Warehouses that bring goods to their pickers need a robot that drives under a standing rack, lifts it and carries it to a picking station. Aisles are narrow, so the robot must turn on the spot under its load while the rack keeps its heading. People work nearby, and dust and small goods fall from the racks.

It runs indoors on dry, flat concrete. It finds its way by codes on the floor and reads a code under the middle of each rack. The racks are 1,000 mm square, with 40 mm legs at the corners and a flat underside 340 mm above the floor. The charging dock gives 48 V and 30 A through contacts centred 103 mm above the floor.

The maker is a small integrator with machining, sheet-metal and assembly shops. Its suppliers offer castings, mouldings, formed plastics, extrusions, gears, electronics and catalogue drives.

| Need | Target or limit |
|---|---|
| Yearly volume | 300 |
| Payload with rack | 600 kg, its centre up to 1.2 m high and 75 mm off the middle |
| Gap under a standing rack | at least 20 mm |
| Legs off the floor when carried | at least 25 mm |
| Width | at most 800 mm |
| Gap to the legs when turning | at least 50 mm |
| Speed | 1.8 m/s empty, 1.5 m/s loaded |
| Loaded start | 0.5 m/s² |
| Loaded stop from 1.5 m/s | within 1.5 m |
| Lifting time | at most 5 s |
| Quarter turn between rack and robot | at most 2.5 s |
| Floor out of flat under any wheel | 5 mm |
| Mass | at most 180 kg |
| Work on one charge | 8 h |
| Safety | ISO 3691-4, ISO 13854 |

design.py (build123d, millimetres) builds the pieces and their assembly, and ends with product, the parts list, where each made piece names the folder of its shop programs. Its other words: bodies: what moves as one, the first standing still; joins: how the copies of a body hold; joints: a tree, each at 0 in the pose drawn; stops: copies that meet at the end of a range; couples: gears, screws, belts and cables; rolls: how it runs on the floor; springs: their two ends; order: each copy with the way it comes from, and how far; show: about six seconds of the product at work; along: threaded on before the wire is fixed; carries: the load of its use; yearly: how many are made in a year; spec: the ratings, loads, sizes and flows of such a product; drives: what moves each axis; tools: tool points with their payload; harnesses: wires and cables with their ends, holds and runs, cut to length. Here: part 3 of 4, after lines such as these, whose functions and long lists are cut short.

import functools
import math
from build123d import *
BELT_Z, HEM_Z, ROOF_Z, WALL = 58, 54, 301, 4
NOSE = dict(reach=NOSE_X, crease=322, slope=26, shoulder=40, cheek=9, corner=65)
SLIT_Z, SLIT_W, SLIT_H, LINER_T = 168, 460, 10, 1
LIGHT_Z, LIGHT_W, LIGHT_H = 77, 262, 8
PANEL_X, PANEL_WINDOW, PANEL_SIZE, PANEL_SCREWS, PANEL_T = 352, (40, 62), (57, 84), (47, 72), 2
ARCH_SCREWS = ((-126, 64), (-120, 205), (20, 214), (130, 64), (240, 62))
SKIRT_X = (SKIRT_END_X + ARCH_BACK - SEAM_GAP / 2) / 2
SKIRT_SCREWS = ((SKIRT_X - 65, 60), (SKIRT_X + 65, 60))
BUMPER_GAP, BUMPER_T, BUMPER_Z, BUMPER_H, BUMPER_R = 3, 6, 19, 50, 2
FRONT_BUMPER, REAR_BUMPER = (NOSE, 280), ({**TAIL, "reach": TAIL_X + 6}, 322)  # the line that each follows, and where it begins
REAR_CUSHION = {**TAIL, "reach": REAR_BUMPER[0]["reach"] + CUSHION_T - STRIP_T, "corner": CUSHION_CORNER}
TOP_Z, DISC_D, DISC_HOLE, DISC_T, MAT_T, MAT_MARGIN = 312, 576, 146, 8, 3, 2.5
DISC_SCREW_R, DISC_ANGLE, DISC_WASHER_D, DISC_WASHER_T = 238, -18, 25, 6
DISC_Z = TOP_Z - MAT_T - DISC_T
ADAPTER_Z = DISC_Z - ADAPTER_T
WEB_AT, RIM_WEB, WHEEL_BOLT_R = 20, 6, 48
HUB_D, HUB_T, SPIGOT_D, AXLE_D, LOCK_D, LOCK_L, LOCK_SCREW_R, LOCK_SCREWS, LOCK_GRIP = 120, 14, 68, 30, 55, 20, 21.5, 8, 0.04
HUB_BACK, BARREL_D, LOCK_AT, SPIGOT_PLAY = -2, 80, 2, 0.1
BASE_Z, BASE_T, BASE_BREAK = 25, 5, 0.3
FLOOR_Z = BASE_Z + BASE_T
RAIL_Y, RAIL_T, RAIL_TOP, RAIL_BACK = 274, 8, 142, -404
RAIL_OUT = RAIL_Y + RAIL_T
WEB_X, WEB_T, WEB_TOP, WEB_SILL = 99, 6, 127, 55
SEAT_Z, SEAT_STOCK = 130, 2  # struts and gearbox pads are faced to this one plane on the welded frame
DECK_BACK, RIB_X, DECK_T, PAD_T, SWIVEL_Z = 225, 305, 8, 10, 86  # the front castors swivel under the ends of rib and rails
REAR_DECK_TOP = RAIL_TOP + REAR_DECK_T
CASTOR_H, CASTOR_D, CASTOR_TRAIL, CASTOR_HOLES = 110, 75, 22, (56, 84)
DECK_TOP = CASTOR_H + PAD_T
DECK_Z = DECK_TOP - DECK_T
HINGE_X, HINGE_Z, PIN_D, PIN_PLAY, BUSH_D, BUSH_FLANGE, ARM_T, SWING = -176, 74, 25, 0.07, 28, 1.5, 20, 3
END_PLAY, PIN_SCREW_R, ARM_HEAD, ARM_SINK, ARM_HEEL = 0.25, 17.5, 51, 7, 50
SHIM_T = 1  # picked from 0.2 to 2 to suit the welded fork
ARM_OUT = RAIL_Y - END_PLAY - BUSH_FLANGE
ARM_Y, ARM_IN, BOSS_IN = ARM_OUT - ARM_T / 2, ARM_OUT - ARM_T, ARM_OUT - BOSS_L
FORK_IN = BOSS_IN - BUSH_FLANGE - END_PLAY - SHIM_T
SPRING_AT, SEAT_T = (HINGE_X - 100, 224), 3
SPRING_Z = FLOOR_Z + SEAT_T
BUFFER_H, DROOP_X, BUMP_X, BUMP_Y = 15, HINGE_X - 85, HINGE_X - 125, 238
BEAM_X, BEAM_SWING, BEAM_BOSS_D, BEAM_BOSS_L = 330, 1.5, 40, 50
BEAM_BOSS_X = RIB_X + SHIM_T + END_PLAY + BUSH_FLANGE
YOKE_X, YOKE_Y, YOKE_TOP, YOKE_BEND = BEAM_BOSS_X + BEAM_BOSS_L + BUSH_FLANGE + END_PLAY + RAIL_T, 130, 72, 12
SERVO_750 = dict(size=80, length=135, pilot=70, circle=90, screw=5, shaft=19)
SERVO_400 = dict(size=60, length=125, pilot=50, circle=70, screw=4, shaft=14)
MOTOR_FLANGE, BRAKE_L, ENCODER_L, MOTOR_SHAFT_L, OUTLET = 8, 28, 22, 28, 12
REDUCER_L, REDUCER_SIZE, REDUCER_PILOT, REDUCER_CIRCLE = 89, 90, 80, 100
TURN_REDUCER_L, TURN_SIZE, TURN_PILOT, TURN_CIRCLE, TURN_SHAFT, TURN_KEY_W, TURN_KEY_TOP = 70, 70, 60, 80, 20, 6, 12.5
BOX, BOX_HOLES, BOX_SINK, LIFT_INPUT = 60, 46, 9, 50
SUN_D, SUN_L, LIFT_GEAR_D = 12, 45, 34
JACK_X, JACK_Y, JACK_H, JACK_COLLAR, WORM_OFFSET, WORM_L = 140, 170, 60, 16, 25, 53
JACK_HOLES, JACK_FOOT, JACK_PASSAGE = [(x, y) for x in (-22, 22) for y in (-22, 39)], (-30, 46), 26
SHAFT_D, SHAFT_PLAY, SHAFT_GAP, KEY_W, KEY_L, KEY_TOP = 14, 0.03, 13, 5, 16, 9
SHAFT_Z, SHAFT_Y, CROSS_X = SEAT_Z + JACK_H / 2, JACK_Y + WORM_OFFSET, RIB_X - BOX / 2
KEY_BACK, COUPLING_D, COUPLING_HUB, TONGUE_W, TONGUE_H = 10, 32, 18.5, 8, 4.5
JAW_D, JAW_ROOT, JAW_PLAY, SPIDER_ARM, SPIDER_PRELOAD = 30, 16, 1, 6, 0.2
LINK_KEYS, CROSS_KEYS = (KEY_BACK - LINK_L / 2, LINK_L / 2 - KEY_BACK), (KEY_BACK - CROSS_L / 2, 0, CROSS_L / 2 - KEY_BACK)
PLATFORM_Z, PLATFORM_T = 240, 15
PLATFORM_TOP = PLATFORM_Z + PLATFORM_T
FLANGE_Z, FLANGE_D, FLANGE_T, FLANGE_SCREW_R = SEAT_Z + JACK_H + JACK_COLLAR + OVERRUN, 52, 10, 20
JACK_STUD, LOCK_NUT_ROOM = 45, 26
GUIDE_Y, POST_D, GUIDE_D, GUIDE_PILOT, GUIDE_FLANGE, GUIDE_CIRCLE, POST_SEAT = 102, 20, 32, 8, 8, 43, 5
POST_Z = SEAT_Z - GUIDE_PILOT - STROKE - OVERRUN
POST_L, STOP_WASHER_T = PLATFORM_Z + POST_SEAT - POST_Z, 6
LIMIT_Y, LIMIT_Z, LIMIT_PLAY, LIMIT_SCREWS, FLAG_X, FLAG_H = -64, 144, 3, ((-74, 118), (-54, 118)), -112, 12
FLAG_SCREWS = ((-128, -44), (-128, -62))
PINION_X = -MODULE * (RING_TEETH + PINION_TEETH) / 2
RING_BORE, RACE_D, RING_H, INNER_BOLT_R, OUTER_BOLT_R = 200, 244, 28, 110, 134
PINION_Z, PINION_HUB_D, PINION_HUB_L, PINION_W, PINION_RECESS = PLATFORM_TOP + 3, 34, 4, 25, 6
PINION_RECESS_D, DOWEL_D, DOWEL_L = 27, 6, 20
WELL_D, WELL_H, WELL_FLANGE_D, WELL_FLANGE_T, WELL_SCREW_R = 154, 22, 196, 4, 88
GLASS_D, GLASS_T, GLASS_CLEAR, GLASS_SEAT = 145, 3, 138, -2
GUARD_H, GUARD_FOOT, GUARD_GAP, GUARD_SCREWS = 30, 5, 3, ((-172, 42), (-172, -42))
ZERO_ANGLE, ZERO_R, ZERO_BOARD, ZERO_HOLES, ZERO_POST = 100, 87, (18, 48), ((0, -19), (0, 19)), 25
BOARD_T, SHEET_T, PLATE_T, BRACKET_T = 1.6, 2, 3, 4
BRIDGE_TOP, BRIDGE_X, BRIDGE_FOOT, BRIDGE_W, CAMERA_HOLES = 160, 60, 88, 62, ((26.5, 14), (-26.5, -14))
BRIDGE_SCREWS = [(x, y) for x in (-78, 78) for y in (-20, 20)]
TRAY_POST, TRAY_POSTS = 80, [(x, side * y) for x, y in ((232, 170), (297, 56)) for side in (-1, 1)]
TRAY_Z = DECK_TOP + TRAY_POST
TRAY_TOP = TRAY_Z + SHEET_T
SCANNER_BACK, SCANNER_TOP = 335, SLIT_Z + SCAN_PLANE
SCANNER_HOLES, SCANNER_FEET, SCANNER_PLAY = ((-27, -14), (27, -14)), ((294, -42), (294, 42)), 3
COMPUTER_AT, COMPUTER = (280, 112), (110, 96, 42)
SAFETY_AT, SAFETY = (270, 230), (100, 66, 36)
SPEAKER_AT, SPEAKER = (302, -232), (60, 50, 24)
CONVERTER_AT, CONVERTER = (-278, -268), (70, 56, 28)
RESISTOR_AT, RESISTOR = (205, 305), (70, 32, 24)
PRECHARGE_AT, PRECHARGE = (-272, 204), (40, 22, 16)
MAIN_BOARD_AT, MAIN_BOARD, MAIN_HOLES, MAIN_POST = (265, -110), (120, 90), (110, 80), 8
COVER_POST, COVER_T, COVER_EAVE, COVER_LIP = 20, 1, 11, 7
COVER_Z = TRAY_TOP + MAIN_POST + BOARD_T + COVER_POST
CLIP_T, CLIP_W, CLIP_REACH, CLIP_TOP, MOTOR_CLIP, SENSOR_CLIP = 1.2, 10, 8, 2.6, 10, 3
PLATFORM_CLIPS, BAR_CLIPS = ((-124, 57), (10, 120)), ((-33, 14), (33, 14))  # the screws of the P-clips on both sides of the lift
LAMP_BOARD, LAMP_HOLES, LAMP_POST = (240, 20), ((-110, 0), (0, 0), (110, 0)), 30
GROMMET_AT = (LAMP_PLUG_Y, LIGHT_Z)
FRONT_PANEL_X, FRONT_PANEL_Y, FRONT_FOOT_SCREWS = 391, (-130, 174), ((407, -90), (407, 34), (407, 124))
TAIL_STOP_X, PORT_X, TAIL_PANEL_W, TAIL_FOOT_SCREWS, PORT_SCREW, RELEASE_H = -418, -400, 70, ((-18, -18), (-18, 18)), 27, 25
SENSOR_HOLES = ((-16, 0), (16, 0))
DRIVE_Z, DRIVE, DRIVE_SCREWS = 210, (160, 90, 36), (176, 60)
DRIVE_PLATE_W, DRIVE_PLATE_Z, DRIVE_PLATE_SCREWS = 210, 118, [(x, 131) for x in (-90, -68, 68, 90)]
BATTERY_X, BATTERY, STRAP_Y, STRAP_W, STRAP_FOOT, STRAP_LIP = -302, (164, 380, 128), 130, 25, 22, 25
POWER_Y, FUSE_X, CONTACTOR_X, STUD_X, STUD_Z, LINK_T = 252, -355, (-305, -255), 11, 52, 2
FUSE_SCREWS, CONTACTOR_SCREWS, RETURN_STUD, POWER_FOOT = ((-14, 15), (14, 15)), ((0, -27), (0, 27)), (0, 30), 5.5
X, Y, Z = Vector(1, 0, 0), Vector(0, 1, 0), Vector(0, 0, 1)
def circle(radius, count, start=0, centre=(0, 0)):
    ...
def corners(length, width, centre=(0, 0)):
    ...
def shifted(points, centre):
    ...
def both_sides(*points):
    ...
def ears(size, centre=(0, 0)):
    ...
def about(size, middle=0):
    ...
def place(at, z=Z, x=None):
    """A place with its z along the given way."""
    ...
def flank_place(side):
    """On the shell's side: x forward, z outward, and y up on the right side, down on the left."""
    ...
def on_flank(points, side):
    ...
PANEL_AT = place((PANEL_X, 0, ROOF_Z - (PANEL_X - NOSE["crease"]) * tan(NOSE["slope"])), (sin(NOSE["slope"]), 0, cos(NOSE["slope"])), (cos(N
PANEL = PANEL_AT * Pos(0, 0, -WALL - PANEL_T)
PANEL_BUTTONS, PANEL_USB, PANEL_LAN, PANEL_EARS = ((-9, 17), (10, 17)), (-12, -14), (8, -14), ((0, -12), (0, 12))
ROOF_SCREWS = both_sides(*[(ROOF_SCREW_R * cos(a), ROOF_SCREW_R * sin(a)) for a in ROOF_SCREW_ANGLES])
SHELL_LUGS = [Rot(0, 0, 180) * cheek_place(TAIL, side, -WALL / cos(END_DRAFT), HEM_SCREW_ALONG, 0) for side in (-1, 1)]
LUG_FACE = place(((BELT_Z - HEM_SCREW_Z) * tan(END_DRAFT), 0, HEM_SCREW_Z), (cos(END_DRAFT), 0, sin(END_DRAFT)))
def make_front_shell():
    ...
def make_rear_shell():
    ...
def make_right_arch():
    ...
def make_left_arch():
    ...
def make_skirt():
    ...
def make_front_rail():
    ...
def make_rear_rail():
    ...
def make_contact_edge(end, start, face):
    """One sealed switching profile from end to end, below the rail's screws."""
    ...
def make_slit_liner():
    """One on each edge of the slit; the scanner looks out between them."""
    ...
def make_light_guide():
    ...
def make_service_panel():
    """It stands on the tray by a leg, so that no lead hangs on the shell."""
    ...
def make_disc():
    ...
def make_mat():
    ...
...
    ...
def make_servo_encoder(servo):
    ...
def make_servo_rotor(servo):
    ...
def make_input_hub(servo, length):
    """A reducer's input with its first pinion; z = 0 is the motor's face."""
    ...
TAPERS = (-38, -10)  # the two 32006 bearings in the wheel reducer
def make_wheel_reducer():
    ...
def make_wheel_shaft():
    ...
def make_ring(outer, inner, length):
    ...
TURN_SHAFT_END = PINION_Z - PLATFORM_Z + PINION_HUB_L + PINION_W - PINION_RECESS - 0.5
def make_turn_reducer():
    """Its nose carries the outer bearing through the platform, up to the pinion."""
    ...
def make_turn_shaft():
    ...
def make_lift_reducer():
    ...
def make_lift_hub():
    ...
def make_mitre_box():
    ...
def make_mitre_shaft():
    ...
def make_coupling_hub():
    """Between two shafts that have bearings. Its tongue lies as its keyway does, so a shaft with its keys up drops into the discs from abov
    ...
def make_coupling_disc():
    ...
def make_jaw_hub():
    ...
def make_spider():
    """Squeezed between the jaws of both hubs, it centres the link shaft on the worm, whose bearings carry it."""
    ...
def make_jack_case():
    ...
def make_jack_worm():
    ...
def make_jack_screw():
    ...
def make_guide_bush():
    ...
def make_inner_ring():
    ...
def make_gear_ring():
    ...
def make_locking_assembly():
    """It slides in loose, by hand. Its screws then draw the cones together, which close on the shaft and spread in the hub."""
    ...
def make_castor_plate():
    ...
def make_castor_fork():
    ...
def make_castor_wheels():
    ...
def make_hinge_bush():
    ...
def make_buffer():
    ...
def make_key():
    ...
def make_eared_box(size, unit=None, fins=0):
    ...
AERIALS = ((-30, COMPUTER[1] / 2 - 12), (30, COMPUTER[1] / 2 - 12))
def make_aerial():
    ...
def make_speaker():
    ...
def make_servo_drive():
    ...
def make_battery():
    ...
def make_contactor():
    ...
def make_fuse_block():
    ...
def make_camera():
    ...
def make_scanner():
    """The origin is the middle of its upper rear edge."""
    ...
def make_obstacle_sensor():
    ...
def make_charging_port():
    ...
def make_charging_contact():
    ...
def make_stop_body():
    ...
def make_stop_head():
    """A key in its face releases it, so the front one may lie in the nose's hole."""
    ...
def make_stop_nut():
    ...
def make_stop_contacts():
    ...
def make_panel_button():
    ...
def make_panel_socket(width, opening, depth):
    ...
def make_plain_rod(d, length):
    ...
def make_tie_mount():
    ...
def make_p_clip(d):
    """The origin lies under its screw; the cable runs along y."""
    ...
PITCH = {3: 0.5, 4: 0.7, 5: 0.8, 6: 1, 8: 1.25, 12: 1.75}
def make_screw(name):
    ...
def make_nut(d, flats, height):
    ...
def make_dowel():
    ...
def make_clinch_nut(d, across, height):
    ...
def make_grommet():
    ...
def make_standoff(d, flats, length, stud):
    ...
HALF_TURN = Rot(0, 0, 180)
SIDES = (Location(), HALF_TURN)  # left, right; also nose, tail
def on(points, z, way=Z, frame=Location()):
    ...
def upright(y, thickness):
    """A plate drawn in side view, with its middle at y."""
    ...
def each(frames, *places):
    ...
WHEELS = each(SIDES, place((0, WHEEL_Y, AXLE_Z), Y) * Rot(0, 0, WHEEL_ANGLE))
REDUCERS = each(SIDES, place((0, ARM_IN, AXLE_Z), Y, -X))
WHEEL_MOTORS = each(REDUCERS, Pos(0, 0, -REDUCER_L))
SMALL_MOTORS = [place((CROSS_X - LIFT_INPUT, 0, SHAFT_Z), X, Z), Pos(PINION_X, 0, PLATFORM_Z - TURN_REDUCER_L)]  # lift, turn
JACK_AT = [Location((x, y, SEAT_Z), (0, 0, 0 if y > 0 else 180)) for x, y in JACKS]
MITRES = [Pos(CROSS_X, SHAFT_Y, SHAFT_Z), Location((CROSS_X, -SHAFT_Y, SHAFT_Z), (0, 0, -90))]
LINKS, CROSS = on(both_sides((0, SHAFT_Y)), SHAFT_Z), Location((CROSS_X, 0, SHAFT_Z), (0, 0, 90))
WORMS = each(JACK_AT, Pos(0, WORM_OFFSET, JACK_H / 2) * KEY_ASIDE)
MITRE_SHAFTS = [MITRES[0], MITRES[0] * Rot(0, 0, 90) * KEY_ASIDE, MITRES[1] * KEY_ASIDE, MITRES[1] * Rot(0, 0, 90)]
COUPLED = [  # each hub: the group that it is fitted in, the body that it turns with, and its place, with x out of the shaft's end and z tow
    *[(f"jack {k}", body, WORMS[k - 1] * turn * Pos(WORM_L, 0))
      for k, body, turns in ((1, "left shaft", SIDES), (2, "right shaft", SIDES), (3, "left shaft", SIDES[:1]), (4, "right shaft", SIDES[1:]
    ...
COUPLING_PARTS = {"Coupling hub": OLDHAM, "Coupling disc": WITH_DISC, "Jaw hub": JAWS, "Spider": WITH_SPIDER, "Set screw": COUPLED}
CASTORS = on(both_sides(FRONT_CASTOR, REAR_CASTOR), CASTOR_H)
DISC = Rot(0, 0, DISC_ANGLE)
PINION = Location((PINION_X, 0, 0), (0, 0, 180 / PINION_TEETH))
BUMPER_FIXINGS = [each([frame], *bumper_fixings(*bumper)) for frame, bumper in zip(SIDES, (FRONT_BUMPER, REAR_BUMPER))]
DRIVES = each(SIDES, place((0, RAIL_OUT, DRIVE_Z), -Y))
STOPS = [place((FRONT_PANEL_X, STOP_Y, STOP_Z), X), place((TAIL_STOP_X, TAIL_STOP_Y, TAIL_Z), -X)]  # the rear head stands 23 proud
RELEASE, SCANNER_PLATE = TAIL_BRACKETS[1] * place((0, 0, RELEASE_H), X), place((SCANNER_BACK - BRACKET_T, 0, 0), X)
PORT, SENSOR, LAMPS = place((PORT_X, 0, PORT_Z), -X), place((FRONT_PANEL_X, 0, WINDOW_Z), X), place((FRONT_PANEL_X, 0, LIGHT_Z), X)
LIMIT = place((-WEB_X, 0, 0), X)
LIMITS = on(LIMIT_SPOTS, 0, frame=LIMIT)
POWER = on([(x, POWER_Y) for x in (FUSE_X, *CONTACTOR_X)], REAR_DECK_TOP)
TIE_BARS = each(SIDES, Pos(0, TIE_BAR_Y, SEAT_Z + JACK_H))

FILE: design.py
CLIPS = [place((*at, PLATFORM_Z), -Z, Y) for at in PLATFORM_CLIPS] + [TIE_BARS[0] * place((x, y, SHEET_T), Z, X * -x) for x, y in BAR_CLIPS]
WEB_TIES, PLATE_TIES = (180, 60, -60, -180), (90, 0, -90)
TIES = {  # what the mount sticks on; its place, with x along the bundle; the bundle's diameter
    "turn motor": ("Servo stator-2", place((PINION_X, 30, 150), Y, Z), 9),
    **{f"rear web {k}": ("Rear web-1", place((-WEB_X, y, 52), X, -Y), 12.6) for k, y in enumerate(WEB_TIES, 1)},
    **{f"front web {k}": ("Front web-1", place((WEB_X, y, 52), -X, -Y), 5.5) for k, y in enumerate(WEB_TIES, 1)},
    **{f"left plate {k}": ("Drive plate-1", place((x, RAIL_OUT + PLATE_T, 220), Y, -X), 6) for k, x in enumerate(PLATE_TIES, 1)},
    **{f"right plate {k}": ("Drive plate-2", place((x, -RAIL_OUT - PLATE_T, 220), -Y, -X), 7.5) for k, x in enumerate(PLATE_TIES, 1)},
    "tray": ("Tray-1", place((220, -220, TRAY_TOP), Z, -Y), 7.5),
    "computer": ("Computer-1", place((237, 75, TRAY_TOP + COMPUTER[2]), Z, Y), 6),
    "front edge": ("Side rail-1", place((268, RAIL_OUT, 90), Y, Z), 3.5),
    "front stop": ("Front bracket-1", place((FRONT_PANEL_X - BRACKET_T, 122, 118), -X, Z), 3),
    "lamps": ("Front bracket-1", place((FRONT_PANEL_X - BRACKET_T, -100, 122), -X, -Z), 3.5),
    **{f"base {k}": ("Base plate-1", place((187, y, FLOOR_Z), Z, -Y), 9.5) for k, y in enumerate(WEB_TIES, 1)},
    "left rail": ("Side rail-1", place((160, RAIL_Y, 106), -Y, -Z), 9.5),
    "right rail": ("Side rail-2", place((160, -RAIL_Y, 106), Y, Z), 9.5),
    **{f"upper plate {k}": ("Drive plate-2", place((x, -RAIL_OUT - PLATE_T, 262), -Y, -X), 5.5) for k, x in enumerate(PLATE_TIES[::2], 1)},
    "converter side": ("Converter-1", place((CONVERTER_AT[0], CONVERTER_AT[1] - CONVERTER[1] / 2, REAR_DECK_TOP + 16), -Y, -X), 5.5),
    "resistor": ("Side rail-1", place((130, RAIL_OUT, 108), Y, -Z), 5),
    **{f"rear edge {k}": ("Base plate-1", place((x, -302, FLOOR_Z), Z, -X), 3.5) for k, x in enumerate((-298, -385), 1)},
    "rack camera": ("Servo encoder-1", place((111, 0, SHAFT_Z + 30), Z, X), 4),
    "floor camera": ("Servo encoder-1", place((111, 30, SHAFT_Z), Y, X), 4),
}

AT = {
    "Base plate": [Pos(0, 0, BASE_Z)],
    "Side rail": [upright(side * (RAIL_Y + RAIL_T / 2), RAIL_T) for side in (1, -1)],
    "Front web": [place((WEB_X, 0, 0), X)], "Rear web": [place((-WEB_X - WEB_T, 0, 0), X)],
    "Hinge lug": [upright(side * (FORK_IN - RAIL_T / 2), RAIL_T) for side in (1, -1)],
    "Strut": [Location((x, 0, FLOOR_Z), (0, 0, math.copysign(90, y))) for x, y in JACKS],
    "Front deck": [Pos(0, 0, DECK_Z)], "Deck rib": [place((RIB_X - RAIL_T, 0, 0), X)], "Yoke": [Location()],
    "Beam": [place((BEAM_X - ARM_T / 2, 0, 0), X)], "Beam pad": CASTORS[:2],
    "Beam boss": [place((BEAM_BOSS_X, 0, HINGE_Z), X)], "Beam pin": [place((YOKE_X, 0, HINGE_Z), -X)],
    "Gearbox pad": on([(CROSS_X, y) for y in (0, SHAFT_Y, -SHAFT_Y)], DECK_TOP),
    "Lug": BUMPER_FIXINGS[0] + BUMPER_FIXINGS[1] + [place((x, y, RAIL_TOP), Z, X * math.copysign(1, y)) for x, y in DECK_SCREWS],
    "Shell lug": SHELL_LUGS, "Hem screw": each(SHELL_LUGS, LUG_FACE * Pos(0, 0, WALL)),
    "Left arm": [upright(ARM_Y, ARM_T)], "Right arm": [upright(-ARM_Y, ARM_T)],
    "Castor pad": [Pos(0, 0, CASTOR_H), place((0, 0, DECK_TOP), -Z)],
    "Hinge boss": [place((HINGE_X, side * ARM_OUT, HINGE_Z), Y * -side) for side in (1, -1)],
    "Spring seat": on(both_sides(SPRING_AT), FLOOR_Z) + on(both_sides(SPRING_AT), CASTOR_H, -Z),
    "Spring": on(both_sides(SPRING_AT), SPRING_Z),
    "Hinge bush": [place((HINGE_X, side * y, HINGE_Z), Y * side * way) for side in (1, -1) for y, way in ((ARM_OUT, 1), (BOSS_IN, -1))]
                  + [place((BEAM_BOSS_X + BEAM_BOSS_L, 0, HINGE_Z), X), place((BEAM_BOSS_X, 0, HINGE_Z), -X)],
    "Hinge shim": [place((HINGE_X, side * FORK_IN, HINGE_Z), Y * side) for side in (1, -1)] + [place((RIB_X, 0, HINGE_Z), X)],
    "Hinge pin": [place((HINGE_X, side * RAIL_OUT, HINGE_Z), Y * -side) for side in (1, -1)],
    "Pin screw": [place((x, side * (RAIL_OUT + 4), z), Y * side) for side in (1, -1) for x, z in PIN_SCREWS] + [place((YOKE_X + 4, y, z), X) for y, z in BEAM_PIN_SCREWS],
    "Buffer": on(both_sides((DROOP_X, ARM_Y)), FLOOR_Z) + on(both_sides((BUMP_X, BUMP_Y)), DECK_TOP),
    "Rear deck": [Pos(0, 0, RAIL_TOP)],
    "Deck screw": on(DECK_SCREWS, REAR_DECK_TOP),
    "Castor plate": CASTORS, "Castor fork": CASTORS,
    "Castor wheels": each(CASTORS, place((-CASTOR_TRAIL, 0, CASTOR_D / 2 - CASTOR_H), Y)),
    "Castor bolt": each(CASTORS, *on(corners(*CASTOR_HOLES), -5, -Z)),
    "Wheel reducer": REDUCERS, "Wheel shaft": REDUCERS,
    "Taper cup": each(REDUCERS, *[Pos(0, 0, z) for z in TAPERS]), "Taper cone": each(REDUCERS, *[Pos(0, 0, z) for z in TAPERS]),
    "Lip seal": each(REDUCERS, Pos(0, 0, 9)),
    **dict.fromkeys(("Wheel sun", "Wheel stator", "Wheel rotor", "Wheel brake", "Wheel encoder"), WHEEL_MOTORS),
    "Wheel motor screw": each(WHEEL_MOTORS, *on(servo_holes(SERVO_750), -MOTOR_FLANGE, -Z)),
    "Reducer screw": each(REDUCERS, *on(circle(REDUCER_CIRCLE / 2, 4, 45), ARM_T - ARM_SINK)),
    "Hub": WHEELS, "Rim": WHEELS, "Tread": WHEELS,
    "Locking assembly": each(WHEELS, Pos(0, 0, LOCK_AT)),
    "Locking screw": each(WHEELS, *on(circle(LOCK_SCREW_R, LOCK_SCREWS), LOCK_AT + LOCK_L)),
    "Wheel washer": each(WHEELS, *on(circle(WHEEL_BOLT_R, 4), HUB_FACE)),
    "Wheel bolt": each(WHEELS, *on(circle(WHEEL_BOLT_R, 4), HUB_FACE + 2.5)),
    **dict.fromkeys(("Servo stator", "Servo rotor", "Servo brake", "Servo encoder"), SMALL_MOTORS),
    "Servo screw": each(SMALL_MOTORS, *on(servo_holes(SERVO_400), -MOTOR_FLANGE, -Z)),
    "Lift reducer": [Pos(CROSS_X, 0, SHAFT_Z)], "Lift hub": [Pos(CROSS_X, 0, SHAFT_Z)], "Lift input": SMALL_MOTORS[:1],
    "Mitre box": MITRES, "Mitre shaft": MITRE_SHAFTS,
    "Gearbox screw": on(BOX_SCREWS, SHAFT_Z + BOX / 2 - BOX_SINK),
    "Cross shaft": [CROSS], "Link shaft": LINKS,
    "Key": each(LINKS, *on([(x, 0) for x in LINK_KEYS], KEY_TOP - KEY_W)) + each([CROSS], *on([(x, 0) for x in CROSS_KEYS], KEY_TOP - KEY_W)),
    **{name: [at for _, _, at in COUPLING_PARTS[name]] for name in ("Coupling hub", "Coupling disc", "Jaw hub", "Spider")},
    "Set screw": [at * Pos(-KEY_BACK, 0, KEY_TOP + 5) for _, _, at in COUPLED],
    "Jack case": JACK_AT, "Jack screw": JACK_AT, "Jack nut": each(JACK_AT, Pos(0, 0, 8.05)),
    "Jack worm": WORMS,
    "Tie bar": TIE_BARS,
    "Jack bolt": [at * Pos(0, 0, SHEET_T * (abs(at.position.X) < JACK_X and abs(at.position.Y) < JACK_Y)) for at in each(JACK_AT, *on(JACK_HOLES, JACK_H))],
    "Jack flange": on(JACKS, PLATFORM_Z, -Z), "Lock nut": on(JACKS, PLATFORM_Z),
    "Flange screw": on(FLANGE_SCREWS, PLATFORM_TOP),
    "Guide bush": on(GUIDES, SEAT_Z), "Guide post": on(GUIDES, POST_Z),
    "Bush screw": on([p for c in GUIDES for p in circle(GUIDE_CIRCLE / 2, 4, 45, c)], SEAT_Z + GUIDE_FLANGE),
    "Stop washer": on(GUIDES, POST_Z, -Z),
    "Stop screw": on(GUIDES, POST_Z - STOP_WASHER_T, -Z), "Post screw": on(GUIDES, PLATFORM_TOP),
    "Platform": [Pos(0, 0, PLATFORM_Z)],
    "Inner ring": [Pos(0, 0, PLATFORM_TOP)], "Gear ring": [DISC * Pos(0, 0, ADAPTER_Z - RING_H)],
    "Ring screw": on(circle(INNER_BOLT_R, 12, 15), PLATFORM_TOP + RING_H - 8), "Ring dowel": on(RING_DOWELS, PLATFORM_TOP - DOWEL_L / 2),
    "Turn reducer": [Pos(PINION_X, 0, PLATFORM_Z)], "Turn shaft": [PINION * Pos(0, 0, PLATFORM_Z)], "Turn sun": SMALL_MOTORS[1:],
    "Turn screw": on(TURN_SCREWS, PLATFORM_TOP),
    "Pinion": [PINION * Pos(0, 0, PINION_Z)],
    "Pinion washer": [PINION * Pos(0, 0, PINION_Z + PINION_HUB_L + PINION_W - PINION_RECESS)],
    "Pinion screw": [PINION * Pos(0, 0, PINION_Z + PINION_HUB_L + PINION_W - PINION_RECESS + 1.5)],
    "Pinion guard": [Pos(0, 0, PLATFORM_TOP)], "Guard screw": on(GUARD_SCREWS, PLATFORM_TOP + GUARD_FOOT),
    "Camera well": [Pos(0, 0, PLATFORM_Z)], "Well glass": [Pos(0, 0, PLATFORM_Z + GLASS_SEAT + GLASS_T)],
    "Well screw": on(circle(WELL_SCREW_R, 4, 45), PLATFORM_Z - WELL_FLANGE_T, -Z) + on(FLAG_SCREWS, PLATFORM_Z - SHEET_T, -Z),
    "Limit flag": [Location()], "Limit plate": [LIMIT],
    "Limit screw": on(LIMIT_SCREWS, PLATE_T, frame=LIMIT),
    "Limit switch": each(LIMITS, Pos(0, 0, FLAG_X + WEB_X + 2 + 35)),
    "Switch nut": each(LIMITS, Pos(0, 0, PLATE_T), place((0, 0, 0), -Z)),

    "Zero post": on(ZERO_HOLES, 0, frame=ZERO_AT), "Zero board": [ZERO_AT * Pos(0, 0, ZERO_POST)],
    "Adapter": [DISC * Pos(0, 0, ADAPTER_Z)],
    "Adapter screw": on(circle(OUTER_BOLT_R, 12), DISC_Z, frame=DISC),
    "Disc": [DISC * Pos(0, 0, DISC_Z)], "Mat": [DISC * Pos(0, 0, DISC_Z + DISC_T)],
    "Magnet": on(circle(ZERO_R, 1, ZERO_ANGLE), DISC_Z + DISC_T, -Z, DISC),
    "Disc washer": on(circle(DISC_SCREW_R, 8), TOP_Z - DISC_WASHER_T, frame=DISC),
    "Disc screw": on(circle(DISC_SCREW_R, 8), TOP_Z, frame=DISC),
    "Camera bridge": [Location()], "Camera": CAMERAS,
    "Camera screw": each(CAMERAS, *on(CAMERA_HOLES, 4)),
    "Bridge screw": on(BRIDGE_SCREWS, FLOOR_Z + PLATE_T),
    "Foot screw": on(FRONT_FOOT_SCREWS, FLOOR_Z + BRACKET_T) + each(TAIL_BRACKETS, *on(TAIL_FOOT_SCREWS, BRACKET_T)),
    "Drive plate": each(SIDES, Rot(0, 0, 90)), "Servo drive": DRIVES,
    "Drive screw": each(DRIVES, *on(corners(*DRIVE_SCREWS), 3)),
    "Plate nut": each(SIDES, *on(corners(*DRIVE_SCREWS), -PLATE_T, -Z, DRIVES[0]), *on([(side * ROOF_SCREWS[2][0], ROOF_SCREWS[2][1]) for side in (1, -1)], ROOF_Z - WALL - PLATE_T, -Z)),
    "Tray nut": on(TRAY_SCREWS + ROOF_SCREWS[:2], TRAY_Z, -Z), "Post nut": on(corners(*MAIN_HOLES, MAIN_BOARD_AT), TRAY_Z, -Z),
    "Plate screw": each(SIDES, *[place((x, RAIL_OUT + PLATE_T, z), Y) for x, z in DRIVE_PLATE_SCREWS]),
    "Tray post": on(TRAY_POSTS, DECK_TOP), "Tray": [Pos(0, 0, TRAY_Z)], "Tray screw": on(TRAY_POSTS, TRAY_TOP),
    "Computer": on([COMPUTER_AT], TRAY_TOP), "Aerial": on(shifted(AERIALS, COMPUTER_AT), TRAY_TOP + COMPUTER[2]),
    "Safety controller": on([SAFETY_AT], TRAY_TOP), "Speaker": on([SPEAKER_AT], TRAY_TOP),
    "Scanner": [Pos(SCANNER_BACK, 0, SCANNER_TOP)], "Scanner plate": [Location()],
    "Scanner screw": on(shifted(SCANNER_HOLES, (0, SCANNER_TOP)), 0, -Z, SCANNER_PLATE) + on(SCANNER_FEET, DECK_TOP + BRACKET_T),
    "Box screw": on(TRAY_SCREWS, TRAY_TOP + 2) + on(ears(RESISTOR, RESISTOR_AT), FLOOR_Z + 2),
    "Brake resistor": on([RESISTOR_AT], FLOOR_Z), "Precharge resistor": on([PRECHARGE_AT], REAR_DECK_TOP),
    "Board post": on(corners(*MAIN_HOLES, MAIN_BOARD_AT), TRAY_TOP), "Main board": on([MAIN_BOARD_AT], TRAY_TOP + MAIN_POST),
    "Cover post": on(corners(*MAIN_HOLES, MAIN_BOARD_AT), COVER_Z - COVER_POST), "Board cover": on([MAIN_BOARD_AT], COVER_Z),
    "Lamp post": on(LAMP_HOLES, 0, frame=LAMPS), "Lamp board": [LAMPS * Pos(0, 0, LAMP_POST)],
    "Board screw": (on(corners(*MAIN_HOLES, MAIN_BOARD_AT), COVER_Z + COVER_T) + on(LAMP_HOLES, LAMP_POST + BOARD_T, frame=LAMPS)
                    + on(ZERO_HOLES, ZERO_POST + BOARD_T, frame=ZERO_AT)),
    "Front bracket": [Location()], "Obstacle sensor": [SENSOR], "Sensor screw": on(SENSOR_HOLES, -BRACKET_T, -Z, SENSOR),
    "Grommet": [place((FRONT_PANEL_X, *GROMMET_AT), X)],
    "Stop body": STOPS, "Stop head": STOPS, "Stop contacts": STOPS, "Stop nut": each(STOPS, Pos(0, 0, 2 - BRACKET_T)),
    "Tail bracket": TAIL_BRACKETS, "Charging port": [PORT], "Charging contact": on([(0, 10), (0, -10)], 0, frame=PORT),
    "Port screw": on([(0, -PORT_SCREW), (0, PORT_SCREW)], 5, frame=PORT),
    "Battery": [Pos(BATTERY_X, 0, REAR_DECK_TOP)], "Battery strap": each(on(both_sides((BATTERY_X, STRAP_Y)), REAR_DECK_TOP), *SIDES),
    "Strap screw": on(STRAP_SCREWS, REAR_DECK_TOP + SHEET_T),
    "Fuse block": POWER[:1], "Contactor": POWER[1:], "Converter": on([CONVERTER_AT], REAR_DECK_TOP),
    "Power screw": on(POWER_SCREWS[:6], REAR_DECK_TOP + POWER_FOOT), "Converter screw": on(POWER_SCREWS[6:], REAR_DECK_TOP + 2),
    "Bus link": each(POWER[:2], Pos((CONTACTOR_X[1] - CONTACTOR_X[0]) / 2, 0, STUD_Z)),
    "Stud nut": [at * Pos(0, 0, LINK_T / 2 * (k == 5)) for k, at in enumerate(each(POWER, *on([(-STUD_X, 0), (STUD_X, 0)], STUD_Z + LINK_T)), 1)]  # a ring lies on the link under the fifth
                + on([RETURN_STUD], STUD_Z + LINK_T, frame=POWER[0]),
    "Front shell post": on(ROOF_SCREWS[:2], TRAY_TOP), "Rear shell post": on(ROOF_SCREWS[4:], REAR_DECK_TOP),
    "Front shell": [Location()], "Rear shell": [Location()], "Roof screw": on(ROOF_SCREWS, ROOF_Z),
    "Left arch": [flank_place(1)], "Right arch": [flank_place(-1)],
    "Skirt": [flank_place(1) * Pos(SKIRT_X, 0) * HALF_TURN, flank_place(-1) * Pos(SKIRT_X, 0)],
    "Trim screw": [at for points in (ARCH_SCREWS, SKIRT_SCREWS) for side in (1, -1) for at in on(on_flank(points, side), -WALL, -Z, flank_place(side))],
    "Slit liner": [Pos(0, 0, z - LINER_T / 2) for z in about(SLIT_H - LINER_T, SLIT_Z)], "Light guide": [Pos(0, 0, LIGHT_Z - LIGHT_H / 2)],
    "Service panel": [Location()], "Panel screw": on(corners(*PANEL_SCREWS), 0, frame=PANEL_AT), "Panel nut": on(corners(*PANEL_SCREWS), 0, -Z, PANEL),
    "Power button": on(PANEL_BUTTONS[:1], PANEL_T, frame=PANEL), "Reset button": on(PANEL_BUTTONS[1:], PANEL_T, frame=PANEL),
    "Release button": [RELEASE], "Button nut": on(PANEL_BUTTONS, 0, -Z, PANEL) + on([(0, 0)], -BRACKET_T, -Z, RELEASE),
    "USB socket": on([PANEL_USB], 0, frame=PANEL), "Network socket": on([PANEL_LAN], 0, frame=PANEL),
    "Socket screw": on(shifted(PANEL_EARS, PANEL_USB) + shifted(PANEL_EARS, PANEL_LAN), PANEL_T, frame=PANEL),
    "Front rail": SIDES[:1], "Rear rail": SIDES[1:], "Front contact edge": SIDES[:1], "Rear contact edge": SIDES[1:],
    "Bumper screw": [at * Pos(0, 0, BUMPER_T) for fixings in BUMPER_FIXINGS for at in fixings[:2]],
    "Bumper side screw": [at * Pos(0, 0, BUMPER_T) for fixings in BUMPER_FIXINGS for at in fixings[2:]],
    "Motor clip": CLIPS[::2], "Sensor clip": CLIPS[1::2], "Clip nut": each(CLIPS[2:], place((0, 0, -SHEET_T), -Z)),
    "Clip washer": each(CLIPS, Pos(0, 0, CLIP_TOP)), "Clip screw": each(CLIPS, Pos(0, 0, CLIP_TOP + 0.8)),
    "Tie mount": [at for _, at, _ in TIES.values()],
}
SCREWS = {  # all that go into metal get medium thread locker, but for those of the shells, the panel, the battery straps and the locking assemblies
    "Pin screw": "ISO4762 M4x10", "Deck screw": "ISO4762 M6x12", "Castor bolt": "ISO4762 M8x16", "Wheel motor screw": "ISO4762 M5x16",
    "Reducer screw": "ISO4762 M6x25", "Locking screw": "ISO4762 M6x16", "Wheel bolt": "ISO4762 M12x20", "Servo screw": "ISO4762 M4x16",
    "Gearbox screw": "ISO4762 M6x60", "Set screw": "ISO4026 M4x5", "Jack bolt": "ISO4762 M6x70", "Flange screw": "ISO4762 M6x25",
    "Bush screw": "ISO4762 M5x16", "Stop screw": "ISO4762 M8x20", "Post screw": "ISO4762 M8x25", "Ring screw": "ISO4762 M8x35",
    "Turn screw": "ISO10642 M5x25", "Pinion screw": "ISO7380 M6x12", "Well screw": "ISO4762 M4x12", "Limit screw": "ISO4762 M5x8",
    "Adapter screw": "ISO10642 M8x25", "Disc screw": "ISO10642 M8x25", "Camera screw": "ISO4762 M3x8", "Foot screw": "ISO4762 M5x10",
    "Drive screw": "ISO4762 M4x8", "Plate screw": "ISO7380 M6x10", "Tray screw": "ISO7380 M5x10", "Box screw": "ISO4762 M4x8",
    "Board screw": "ISO4762 M3x8", "Sensor screw": "ISO4762 M4x10", "Port screw": "ISO4762 M4x10", "Strap screw": "ISO4762 M5x8",
    "Power screw": "ISO4762 M4x10", "Roof screw": "ISO10642 M4x10", "Trim screw": "TAPPING 3.5x13", "Panel screw": "ISO7380 M3x8",
    "Socket screw": "ISO7380 M3x8", "Bumper screw": "ISO7380 M6x16", "Bumper side screw": "ISO10642 M6x16", "Bridge screw": "ISO4762 M5x8",
    "Converter screw": "ISO4762 M4x8", "Guard screw": "ISO4762 M4x12", "Hem screw": "ISO7380 M5x16", "Scanner screw": "ISO4762 M5x10",
    "Clip screw": "ISO4762 M4x10",
}


def copies(name, piece=None):
    piece = piece or make_screw(SCREWS[name])
    return [at * piece for at in AT[name]]


if __name__ == "__main__":
    assembly = Compound(children=[
        *copies("Base plate", make_base_plate()),  # Base plate
        *copies("Side rail", make_side_rail()),  # Side rail
        *copies("Front web", make_front_web()),  # Front web
        *copies("Rear web", make_rear_web()),  # Rear web
        *copies("Hinge lug", make_hinge_lug()),  # Hinge lug
        *copies("Strut", make_strut()),  # Strut
        *copies("Front deck", make_front_deck()),  # Front deck
        *copies("Deck rib", make_deck_rib()),  # Deck rib
        *copies("Yoke", make_yoke()),  # Yoke
        *copies("Gearbox pad", make_gearbox_pad()),  # Gearbox pad
        *copies("Lug", make_lug()),  # Lug
        *copies("Shell lug", make_shell_lug()),  # Shell lug
        *copies("Left arm", make_left_arm()),  # Left arm
        *copies("Right arm", make_right_arm()),  # Right arm
        *copies("Castor pad", make_castor_pad()),  # Castor pad
        *copies("Hinge boss", make_hinge_boss()),  # Hinge boss
        *copies("Beam", make_beam()),  # Beam
        *copies("Beam pad", make_beam_pad()),  # Beam pad
        *copies("Beam boss", make_beam_boss()),  # Beam boss
        *copies("Beam pin", make_beam_pin()),  # Beam pin
        *copies("Spring seat", make_spring_seat()),  # Spring seat
        *copies("Spring", make_spring()),  # Spring
        *copies("Hinge bush", make_hinge_bush()),  # Hinge bush
        *copies("Hinge shim", make_ring(35, PIN_D, SHIM_T)),  # Hinge shim
        *copies("Hinge pin", make_hinge_pin()),  # Hinge pin
        *copies("Pin screw"),  # Pin screw
        *copies("Buffer", make_buffer()),  # Buffer
        *copies("Rear deck", make_rear_deck()),  # Rear deck
        *copies("Deck screw"),  # Deck screw
        *copies("Castor plate", make_castor_plate()),  # Castor plate
        *copies("Castor fork", make_castor_fork()),  # Castor fork
        *copies("Castor wheels", make_castor_wheels()),  # Castor wheels
        *copies("Castor bolt"),  # Castor bolt
        *copies("Wheel reducer", make_wheel_reducer()),  # Wheel reducer
        *copies("Wheel shaft", make_wheel_shaft()),  # Wheel shaft
        *copies("Taper cup", make_ring(55, 45.1, 17)),  # Taper cup
        *copies("Taper cone", make_ring(45, AXLE_D, 17)),  # Taper cone
        *copies("Lip seal", make_ring(46, 36.1, 7)),  # Lip seal
        *copies("Wheel sun", make_input_hub(SERVO_750, SUN_L)),  # Wheel sun
        *copies("Wheel stator", make_servo_stator(SERVO_750)),  # Wheel stator
        *copies("Wheel rotor", make_servo_rotor(SERVO_750)),  # Wheel rotor
        *copies("Wheel brake", make_servo_brake(SERVO_750)),  # Wheel brake
        *copies("Wheel encoder", make_servo_encoder(SERVO_750)),  # Wheel encoder
        *copies("Wheel motor screw"),  # Wheel motor screw
        *copies("Reducer screw"),  # Reducer screw
        *copies("Hub", make_hub()),  # Hub
        *copies("Rim", make_rim()),  # Rim
        *copies("Tread", make_tread()),  # Tread
        *copies("Locking assembly", make_locking_assembly()),  # Locking assembly
        *copies("Locking screw"),  # Locking screw
        *copies("Wheel washer", make_ring(24, 13, 2.5)),  # Wheel washer
        *copies("Wheel bolt"),  # Wheel bolt
        *copies("Servo stator", make_servo_stator(SERVO_400)),  # Servo stator
        *copies("Servo rotor", make_servo_rotor(SERVO_400)),  # Servo rotor
        *copies("Servo brake", make_servo_brake(SERVO_400)),  # Servo brake
        *copies("Servo encoder", make_servo_encoder(SERVO_400)),  # Servo encoder
        *copies("Servo screw"),  # Servo screw
        *copies("Lift reducer", make_lift_reducer()),  # Lift reducer
        *copies("Lift hub", make_lift_hub()),  # Lift hub
        *copies("Lift input", make_input_hub(SERVO_400, LIFT_INPUT - LIFT_GEAR_D / 2 - 0.1)),  # Lift input
        *copies("Mitre box", make_mitre_box()),  # Mitre box
        *copies("Mitre shaft", make_mitre_shaft()),  # Mitre shaft
        *copies("Gearbox screw"),  # Gearbox screw
        *copies("Cross shaft", make_cross_shaft()),  # Cross shaft
        *copies("Link shaft", make_link_shaft()),  # Link shaft
        *copies("Key", make_key()),  # Key
        *copies("Coupling hub", make_coupling_hub()),  # Coupling hub
        *copies("Coupling disc", make_coupling_disc()),  # Coupling disc
        *copies("Jaw hub", make_jaw_hub()),  # Jaw hub
        *copies("Spider", make_spider()),  # Spider
        *copies("Set screw"),  # Set screw
        *copies("Jack case", make_jack_case()),  # Jack case
        *copies("Jack screw", make_jack_screw()),  # Jack screw
        *copies("Jack nut", make_ring(35.4, 20.1, JACK_H - 16.1)),  # Jack nut
        *copies("Jack worm", make_jack_worm()),  # Jack worm
        *copies("Tie bar", make_tie_bar()),  # Tie bar
        *copies("Jack bolt"),  # Jack bolt
        *copies("Jack flange", make_jack_flange()),  # Jack flange
        *copies("Flange screw"),  # Flange screw
        *copies("Lock nut", make_nut(12, 18, 10.8)),  # Lock nut
        *copies("Guide bush", make_guide_bush()),  # Guide bush
        *copies("Guide post", make_guide_post()),  # Guide post
        *copies("Bush screw"),  # Bush screw
        *copies("Stop washer", make_stop_washer()),  # Stop washer
        *copies("Stop screw"),  # Stop screw
        *copies("Post screw"),  # Post screw
        *copies("Platform", make_platform()),  # Platform
        *copies("Inner ring", make_inner_ring()),  # Inner ring
        *copies("Gear ring", make_gear_ring()),  # Gear ring
        *copies("Ring screw"),  # Ring screw
        *copies("Ring dowel", make_dowel()),  # Ring dowel
        *copies("Turn reducer", make_turn_reducer()),  # Turn reducer
        *copies("Turn shaft", make_turn_shaft()),  # Turn shaft
        *copies("Turn sun", make_input_hub(SERVO_400, SUN_L)),  # Turn sun
        *copies("Turn screw"),  # Turn screw
        *copies("Pinion", make_pinion()),  # Pinion
        *copies("Pinion washer", make_ring(25, 6.4, 1.5)),  # Pinion washer
        *copies("Pinion screw"),  # Pinion screw
        *copies("Pinion guard", make_pinion_guard()),  # Pinion guard
        *copies("Guard screw"),  # Guard screw
        *copies("Camera well", make_camera_well()),  # Camera well
        *copies("Well glass", make_plain_rod(GLASS_D, GLASS_T)),  # Well glass
        *copies("Well screw"),  # Well screw
        *copies("Limit flag", make_limit_flag()),  # Limit flag
        *copies("Limit plate", make_limit_plate()),  # Limit plate
        *copies("Limit screw"),  # Limit screw
        *copies("Limit switch", make_plain_rod(12, 35)),  # Limit switch
        *copies("Switch nut", make_nut(12, 17, 4)),  # Switch nut
        *copies("Zero post", make_standoff(3, 5.5, ZERO_POST, 6)),  # Zero post
        *copies("Zero board", make_zero_board()),  # Zero board
        *copies("Adapter", make_adapter()),  # Adapter
        *copies("Adapter screw"),  # Adapter screw
        *copies("Disc", make_disc()),  # Disc
        *copies("Mat", make_mat()),  # Mat
        *copies("Magnet", make_plain_rod(8, -15)),  # Magnet
        *copies("Disc washer", make_disc_washer()),  # Disc washer
        *copies("Disc screw"),  # Disc screw
        *copies("Camera bridge", make_camera_bridge()),  # Camera bridge
        *copies("Camera", make_camera()),  # Camera
        *copies("Camera screw"),  # Camera screw
        *copies("Bridge screw"),  # Bridge screw
        *copies("Foot screw"),  # Foot screw
        *copies("Drive plate", make_drive_plate()),  # Drive plate
        *copies("Plate nut", make_clinch_nut(4, 7.9, 2)),  # Plate nut
        *copies("Servo drive", make_servo_drive()),  # Servo drive
        *copies("Drive screw"),  # Drive screw
        *copies("Plate screw"),  # Plate screw
        *copies("Tray post", make_standoff(5, 8, TRAY_POST, 8)),  # Tray post
        *copies("Tray", make_tray()),  # Tray
        *copies("Tray nut", make_clinch_nut(4, 7.9, 2)),  # Tray nut
        *copies("Post nut", make_clinch_nut(3, 6.3, 1.5)),  # Post nut
        *copies("Tray screw"),  # Tray screw
        *copies("Computer", make_eared_box(COMPUTER, "Computer", 7)),  # Computer
        *copies("Aerial", make_aerial()),  # Aerial
        *copies("Safety controller", make_eared_box(SAFETY, "Safety controller")),  # Safety controller
        *copies("Speaker", make_speaker()),  # Speaker
        *copies("Scanner", make_scanner()),  # Scanner
        *copies("Scanner plate", make_scanner_plate()),  # Scanner plate
        *copies("Scanner screw"),  # Scanner screw
        *copies("Box screw"),  # Box screw
        *copies("Board post", make_standoff(3, 5.5, MAIN_POST, 6)),  # Board post
        *copies("Main board", make_main_board()),  # Main board
        *copies("Cover post", make_standoff(3, 5.5, COVER_POST, 6)),  # Cover post
        *copies("Board cover", make_board_cover()),  # Board cover
        *copies("Lamp post", make_standoff(3, 5.5, LAMP_POST, 6)),  # Lamp post
        *copies("Lamp board", make_lamp_board()),  # Lamp board
        *copies("Board screw"),  # Board screw
        *copies("Front bracket", make_front_bracket()),  # Front bracket
        *copies("Grommet", make_grommet()),  # Grommet
        *copies("Obstacle sensor", make_obstacle_sensor()),  # Obstacle sensor
        *copies("Sensor screw"),  # Sensor screw
        *copies("Stop body", make_stop_body()),  # Stop body
        *copies("Stop head", make_stop_head()),  # Stop head
        *copies("Stop contacts", make_stop_contacts()),  # Stop contacts
        *copies("Stop nut", make_stop_nut()),  # Stop nut
        *copies("Tail bracket", make_tail_bracket()),  # Tail bracket
        *copies("Charging port", make_charging_port()),  # Charging port
        *copies("Charging contact", make_charging_contact()),  # Charging contact
        *copies("Port screw"),  # Port screw
        *copies("Battery", make_battery()),  # Battery
        *copies("Battery strap", make_battery_strap()),  # Battery strap
        *copies("Strap screw"),  # Strap screw
        *copies("Fuse block", make_fuse_block()),  # Fuse block
        *copies("Contactor", make_contactor()),  # Contactor
        *copies("Converter", make_eared_box(CONVERTER, "Converter")),  # Converter
        *copies("Brake resistor", make_eared_box(RESISTOR, fins=3)),  # Brake resistor
        *copies("Precharge resistor", make_eared_box(PRECHARGE, fins=2)),  # Precharge resistor
        *copies("Power screw"),  # Power screw
        *copies("Converter screw"),  # Converter screw
        *copies("Bus link", make_bus_link()),  # Bus link
        *copies("Stud nut", make_nut(5, 8, 4.7)),  # Stud nut
        *copies("Front shell post", make_standoff(4, 8, ROOF_Z - WALL - TRAY_TOP, 6)),  # Front shell post
        *copies("Rear shell post", make_standoff(4, 8, ROOF_Z - WALL - REAR_DECK_TOP, 6)),  # Rear shell post
        *copies("Front shell", make_front_shell()),  # Front shell
        *copies("Rear shell", make_rear_shell()),  # Rear shell
        *copies("Roof screw"),  # Roof screw
        *copies("Hem screw"),  # Hem screw
        *copies("Left arch", make_left_arch()),  # Left arch
        *copies("Right arch", make_right_arch()),  # Right arch
        *copies("Skirt", make_skirt()),  # Skirt
        *copies("Trim screw"),  # Trim screw
        *copies("Slit liner", make_slit_liner()),  # Slit liner
        *copies("Light guide", make_light_guide()),  # Light guide
        *copies("Service panel", make_service_panel()),  # Service panel
        *copies("Panel nut", make_clinch_nut(3, 6.3, 1.5)),  # Panel nut
        *copies("Panel screw"),  # Panel screw
        *copies("Power button", make_panel_button()),  # Power button
        *copies("Reset button", make_panel_button()),  # Reset button
        *copies("Release button", make_panel_button()),  # Release button
        *copies("Button nut", make_nut(12, 14, 2.5)),  # Button nut
        *copies("USB socket", make_panel_socket(11, (5.2, 12.6), 22)),  # USB socket
        *copies("Network socket", make_panel_socket(18, (10, 12), 24)),  # Network socket
        *copies("Socket screw"),  # Socket screw
        *copies("Front rail", make_front_rail()),  # Front rail
        *copies("Rear rail", make_rear_rail()),  # Rear rail
        *copies("Front contact edge", make_contact_edge(*FRONT_BUMPER, NOSE)),  # Front contact edge
        *copies("Rear contact edge", make_contact_edge(*REAR_BUMPER, REAR_CUSHION)),  # Rear contact edge
        *copies("Bumper screw"),  # Bumper screw
        *copies("Bumper side screw"),  # Bumper side screw
        *copies("Motor clip", make_p_clip(MOTOR_CLIP)),  # Motor clip
        *copies("Sensor clip", make_p_clip(SENSOR_CLIP)),  # Sensor clip
        *copies("Clip nut", make_clinch_nut(4, 7.9, 2)),  # Clip nut
        *copies("Clip washer", make_ring(9, 4.3, 0.8)),  # Clip washer
        *copies("Clip screw"),  # Clip screw
        *copies("Tie mount", make_tie_mount()),  # Tie mount
    ])


# ======== The product
def n(name, *numbers):
    """Names of a piece's copies: all, or those numbered."""
    return [f"{name}-{k}" for k in numbers or range(1, len(AT[name]) + 1)]


def share(k, parts, *pieces):
    """The k-th of so many equal shares of each piece's copies."""
    return [c for name in pieces for c in n(name)[(k - 1) * len(AT[name]) // parts:k * len(AT[name]) // parts]]


def every(*pieces):
    return share(1, 1, *pieces)


def where(copy):
    name, _, number = copy.rpartition("-")
    return AT[name][int(number) - 1]


def plain(vector):
    return [round(v, 4) + 0 for v in Vector(vector)]


def put(names, way=Z, travel=300):
    return {"put": [names] if isinstance(names, str) else names, "from": plain(way), "travel": travel}


def fit(names, sign=1, travel=80):
    """Steps that bring each copy in along its own axis."""
    ways = {}
    for copy in names:
        ways.setdefault(tuple(plain(where(copy).z_axis.direction * sign)), []).append(copy)
    return [put(batch, way, min(travel, int(SCREWS.get(batch[0].rpartition("-")[0], f"x{travel}").split("x")[1]) + 3)) for way, batch in ways.items()]


def lead(names, *moves):
    """A step with several straight moves, from the place outward."""
    return {"put": names, "path": [plain(move) for move in moves]}


def group(name, first, *steps):
    return {"group": name, "steps": [{"put": [first] if isinstance(first, str) else first}, *steps]}


def thread(d, start, end, at=((0, 0),), male=False, pitch=None, frame=Location()):
    return [{"male": male, "d": d, "pitch": pitch or PITCH[d], "from": plain((frame * Pos(x, y, start)).position), "to": plain((frame * Pos(x, y, end)).position)} for x, y in at]


def made(material, finish, *pieces, **more):
    return {name: {"folder": name.lower().replace(" ", "_"), "material": material, "finish": finish, **more} for name in pieces}


def unit(bought, *parts):
    """Each part: name, material, finish, grams and, if it has any, threads."""
    return {name: {"bought": bought, "material": material, "finish": finish, "grams": grams, **({"threads": threads[0]} if threads else {})} for name, material, finish, grams, *threads in parts}


def standoff(name, d, length, stud, grams):
    return unit(f"male-female hexagon standoff M{d} x {length} + {stud}, steel",
                (name, "steel", "zinc steel", grams, thread(d, 0, -stud, male=True) + thread(d, length, length - min(12, length - 2))))


FRAME_PAINT, ALLOY, STEEL, BLACK = "#2b2d30 paint", "aluminium", "bright steel", "black plastic"
SCREW_FINISH = dict.fromkeys(("Disc screw", "Roof screw", "Panel screw", "Socket screw", "Bumper screw", "Ring screw"), "stainless steel")
PIECES = {
    **made("ABS V0", "#f1f1f6 plastic", "Front shell", "Rear shell"),
    **made("ABS", "#232427 plastic", "Left arch", "Right arch", "Skirt", "Slit liner", "Pinion guard"),
    **made("acrylic", "#ff6f86 plastic", "Light guide"),
    **made("aluminium 6063-T6", "black paint", "Front rail", "Rear rail"),
    **made("aluminium 5052-H32", "#eeeee2 paint", "Service panel"),
    **made("aluminium 5052-H32", "black anodised aluminium", "Drive plate", "Board cover"),
    **made("aluminium 6061-T6", ALLOY, "Disc", "Camera well", "Rim"),
    **made("aluminium 6061-T6", "black anodised aluminium", "Adapter", "Platform"),
    **made("rubber NBR", "#303033 rubber", "Mat"),
    **made("rubber", "#2f6158 rubber", "Tread"),
    **made("stainless steel 303", "stainless steel", "Disc washer"),
    **made("mild steel S235", FRAME_PAINT, "Base plate", "Side rail", "Front web", "Rear web", "Hinge lug", "Strut", "Front deck", "Lug", "Left arm", "Right arm",
           "Deck rib", "Yoke", "Beam", "Beam pad", "Beam boss", "Gearbox pad", "Shell lug", "Castor pad", "Spring seat", "Rear deck", "Front bracket", "Tail bracket", "Camera bridge"),
    **made("mild steel S235", "zinc steel", "Tray", "Battery strap", "Limit plate", "Limit flag", "Stop washer", "Tie bar", "Scanner plate"),
    **made("steel C45", "zinc steel", "Hub", "Jack flange"),
    **made("steel C45", "blackened steel", "Hinge pin", "Beam pin", "Hinge boss", "Cross shaft", "Link shaft"),
    **made("hardened shaft steel", "ground steel", "Guide post"),
    **made("case-hardening steel 16MnCr5", "blackened steel", "Pinion"),
    **made("spring steel", "blackened steel", "Spring"),
    **made("copper", "copper", "Bus link"),
    **made("FR4", "green", "Main board", "Lamp board", "Zero board"),
    **unit("servo motor 48 V 750 W, 2.4 N m, 3000 rpm, 80 mm frame, with 24 V spring brake and 2500-line encoder",
           ("Wheel stator", ALLOY, "black paint", 1700), ("Wheel rotor", "steel", STEEL, 650), ("Wheel brake", "steel", "grey steel", 550), ("Wheel encoder", "pa6", BLACK, 100)),
    **unit("planetary wheel reducer 15:1, 90 mm frame, 110 N m, on two taper roller bearings 32006",
           ("Wheel reducer", "steel", ALLOY, 1900, thread(6, 0, -14, circle(REDUCER_CIRCLE / 2, 4, 45)) + thread(5, -REDUCER_L, 12 - REDUCER_L, servo_holes(SERVO_750))),
           ("Wheel shaft", "steel", STEEL, 800), ("Wheel sun", "steel", STEEL, 100), ("Taper cup", "bearing steel", "ground steel", 70),
           ("Taper cone", "bearing steel", "ground steel", 100), ("Lip seal", "rubber NBR", "black rubber", 8)),
    **unit("servo motor 48 V 400 W, 1.27 N m, 3000 rpm, 60 mm frame, with 24 V spring brake and 2500-line encoder",
           ("Servo stator", ALLOY, "black paint", 900), ("Servo rotor", "steel", STEEL, 330), ("Servo brake", "steel", "grey steel", 320), ("Servo encoder", "pa6", BLACK, 70)),
    **unit("right-angle bevel reducer 3:1, 60 mm frame, hollow shaft 14",
           ("Lift reducer", ALLOY, ALLOY, 800, thread(4, 0, 12, servo_holes(SERVO_400), frame=place((-LIFT_INPUT, 0, 0), X, Z))),
           ("Lift hub", "steel", STEEL, 220), ("Lift input", "steel", STEEL, 70)),
    **unit("mitre gearbox 1:1, 60 mm cube, shafts 14, 10 N m", ("Mitre box", ALLOY, ALLOY, 550), ("Mitre shaft", "steel", STEEL, 130)),
    **unit("Oldham coupling 32 x 50, keyed bores 14, 7 N m, for 1 mm of offset and 1 degree",
           ("Coupling hub", ALLOY, ALLOY, 34, thread(4, COUPLING_D / 2, KEY_TOP + 0.3, [(-KEY_BACK, 0)])), ("Coupling disc", "acetal (POM)", BLACK, 11)),
    **unit("backlash-free jaw coupling size 14, 30 x 50, keyed bores 14, preloaded 98 Shore A spider, 12.5 N m, for intermediate shafts",
           ("Jaw hub", ALLOY, ALLOY, 32, thread(4, JAW_D / 2, KEY_TOP + 0.3, [(-KEY_BACK, 0)])), ("Spider", "rubber", "#b02a22 rubber", 5)),
    **unit("ball screw jack 5 kN, screw 20 x 5, worm 4:1, stroke 64",
           ("Jack case", ALLOY, "#3b5f9a paint", 550), ("Jack worm", "steel", STEEL, 160), ("Jack nut", "steel", "bronze", 220),
           ("Jack screw", "bearing steel", STEEL, 330, thread(12, FLANGE_Z - SEAT_Z, FLANGE_Z - SEAT_Z + JACK_STUD, male=True))),
    **unit("planetary reducer 30:1, 70 mm frame, 40 N m, 64 N m peak, shaft 20 on two taper roller bearings 32005, 4 kN radial",
           ("Turn reducer", "steel", ALLOY, 1100, thread(5, 0, -12, TURN_HOLES) + thread(4, -TURN_REDUCER_L, 12 - TURN_REDUCER_L, servo_holes(SERVO_400))),
           ("Turn shaft", "steel", STEEL, 550, thread(6, TURN_SHAFT_END, TURN_SHAFT_END - 14)), ("Turn sun", "steel", STEEL, 70)),
    **unit("four-point ball slewing ring bearing 200 x 305 x 34, sealed, 120 teeth of module 2.5",
           ("Inner ring", "steel", "blackened steel", 3100), ("Gear ring", "steel", "blackened steel", 4900, thread(8, RING_H, RING_H - 18, circle(OUTER_BOLT_R, 12)))),
    **unit("twin-wheel swivel castor 75, polyurethane, 300 kg", ("Castor plate", "steel", "zinc steel", 450), ("Castor fork", "steel", "zinc steel", 600),
           ("Castor wheels", "nylon", "#b5452c plastic", 400)),
    **unit("keyless locking assembly 30 x 55 x 20, clamping ring, 500 N m", ("Locking assembly", "steel", STEEL, 230, thread(6, LOCK_L, 2, circle(LOCK_SCREW_R, LOCK_SCREWS)))),
    **unit("linear ball bush 20 x 32 x 42, pilot flange, 882 N", ("Guide bush", "bearing steel", "ground steel", 180)),
    **unit("flanged composite bush 25 x 28 x 11.5, flange 35", ("Hinge bush", "mild steel strip with sintered bronze and PTFE lining", "tin-plated steel", 15)),
    **unit("rubber buffer 20 x 15 with M6 stud", ("Buffer", "rubber", "black rubber", 11, thread(6, 0, -BASE_T, male=True))),
    **unit("shim ring 25 x 35 x 1, steel, DIN 988", ("Hinge shim", "steel", STEEL, 4)),
    **unit("parallel key DIN6885 A 5 x 5 x 16, steel C45", ("Key", "steel C45", STEEL, 3)),
    **unit("toughened glass disc 145 x 3, anti-reflection coated", ("Well glass", "glass", "clear", 124)),

    **unit("large washer 6.4 x 25 x 1.5", ("Pinion washer", "steel", "zinc steel", 5)),
    **unit("lithium iron phosphate battery pack 48 V 30 Ah with BMS, thermistor, CAN, switch input, a 5 A fused outlet, and a fused charge inlet behind a relay that a pilot loop closes",
           ("Battery", "steel", "#27508f paint", 13000)),
    **unit("twin-axis servo drive 48 V, 20 A and 12 A, twice that for 3 s, CANopen, two-channel STO, encoder output, braking chopper, brake outputs on a supply of their own",
           ("Servo drive", ALLOY, "dark grey paint", 650)),
    **unit("DC converter 48 V to 24 V 150 W", ("Converter", ALLOY, ALLOY, 220)),
    **unit("aluminium-housed braking resistor 1.5 ohm, 3 kJ a pulse, with leads", ("Brake resistor", ALLOY, ALLOY, 115)),
    **unit("aluminium-housed precharge resistor 22 ohm, 200 J a pulse, with leads", ("Precharge resistor", ALLOY, ALLOY, 30)),
    **unit("DC contactor 48 V 100 A, coil 24 V with diode, mirror contact", ("Contactor", "pa6", BLACK, 190, thread(5, STUD_Z, STUD_Z + 10, [(-STUD_X, 0), (STUD_X, 0)], True))),
    **unit("fuse block with 40 A 58 V fuse and return stud", ("Fuse block", "pa6", "#8c2a22 plastic", 130, thread(5, STUD_Z, STUD_Z + 10, [(-STUD_X, 0), (STUD_X, 0), RETURN_STUD], True))),
    **unit("fanless control computer 24 V 20 W with inertial sensor and wireless network", ("Computer", ALLOY, ALLOY, 600), ("Aerial", "pa6", BLACK, 5)),
    **unit("safety controller 24 V 6 W: two-channel inputs, two encoder inputs, CANopen, outputs for STO, scanner fields and two monitored contactors, two 4 A relay contacts in series",
           ("Safety controller", "pa6", "yellow plastic", 300)),
    **unit("voice speaker 24 V 3 W", ("Speaker", "ABS", BLACK, 90)),
    **unit("safety laser scanner 80 x 80 x 95, 24 V 6 W, protective range 5 m, switched fields",
           ("Scanner", ALLOY, BLACK, 800, thread(5, 0, 10, SCANNER_HOLES, frame=place((0, 0, 0), X)))),
    **unit("infrared obstacle sensor 24 V 1 W", ("Obstacle sensor", ALLOY, BLACK, 90, thread(4, 0, 10, SENSOR_HOLES))),
    **unit("code-reading camera with ring light, USB 5 V 3 W", ("Camera", ALLOY, "black paint", 150)),
    **unit("inductive proximity switch M12 x 35, range 4 mm, 24 V PNP, with lead", ("Limit switch", "brass", "nickel", 25, thread(12, 0, -35, male=True, pitch=1))),
    **unit("panel nut M12 x 1, 17 across flats", ("Switch nut", "brass", "nickel", 4, thread(12, 0, 4, pitch=1))),
    **unit("docking charge port 48 V 30 A with two pilot contacts", ("Charging port", "pa6", BLACK, 120), ("Charging contact", "copper", "copper", 12)),
    **unit("key-release emergency stop switch, 40 mm mushroom, for a 22 mm hole, 2 NC",
           ("Stop body", "pa6", BLACK, 14, thread(22, -13, -0.5, male=True, pitch=1.5)), ("Stop head", "pa6", "#a3261f plastic", 14),
           ("Stop nut", "pa6", "grey plastic", 4, thread(22, -8, -2, pitch=1.5)), ("Stop contacts", "pa6", "grey plastic", 28)),
    **unit("panel push button 12 mm, latching, 2 A", ("Power button", "stainless steel", "blackened steel", 8, thread(12, 0, -12, male=True, pitch=0.75))),
    **unit("panel push button 12 mm, blue, latching, 2 A", ("Release button", "stainless steel", "#27508f paint", 8, thread(12, 0, -12, male=True, pitch=0.75))),
    **unit("panel push button 12 mm, momentary, 2 A", ("Reset button", "stainless steel", "stainless steel", 8, thread(12, 0, -12, male=True, pitch=0.75))),
    **unit("panel nut M12 x 0.75, 14 across flats", ("Button nut", "brass", "nickel", 1, thread(12, 0, 2.5, pitch=0.75))),
    **unit("panel-mount USB-A socket with lead", ("USB socket", "PVC", BLACK, 12, thread(3, 0, -7, PANEL_EARS))),
    **unit("panel-mount RJ45 socket with lead", ("Network socket", "PVC", "light grey plastic", 16, thread(3, 0, -7, PANEL_EARS))),
    **unit("safety contact edge 20 x 10, 910 long, 8k2 end resistor, with lead", ("Front contact edge", "rubber EPDM", "#17181a rubber", 210)),
    **unit("moulded safety contact edge 20 x 30 with 20 x 10 ends, 905 long, switches at 3 mm, 15 mm of overtravel, 8k2 end resistor, with lead",
           ("Rear contact edge", "rubber EPDM", "#17181a rubber", 380)),
    **unit("nylon snap bushing for a 20 mm hole, 4 mm panel", ("Grommet", "pa6", BLACK, 1)),
    **unit("self-adhesive cable tie mount 19 x 19", ("Tie mount", "pa6", "white plastic", 1)),
    **{name: {"bought": f"nylon P-clip {d} mm, {CLIP_W} wide, M4, black", "material": "pa6", "finish": BLACK, "grams": 0.8, "flexible": True}
       for name, d in (("Motor clip", MOTOR_CLIP), ("Sensor clip", SENSOR_CLIP))},
    **standoff("Tray post", 5, TRAY_POST, 8, 34), **standoff("Front shell post", 4, ROOF_Z - WALL - TRAY_TOP, 6, 40),
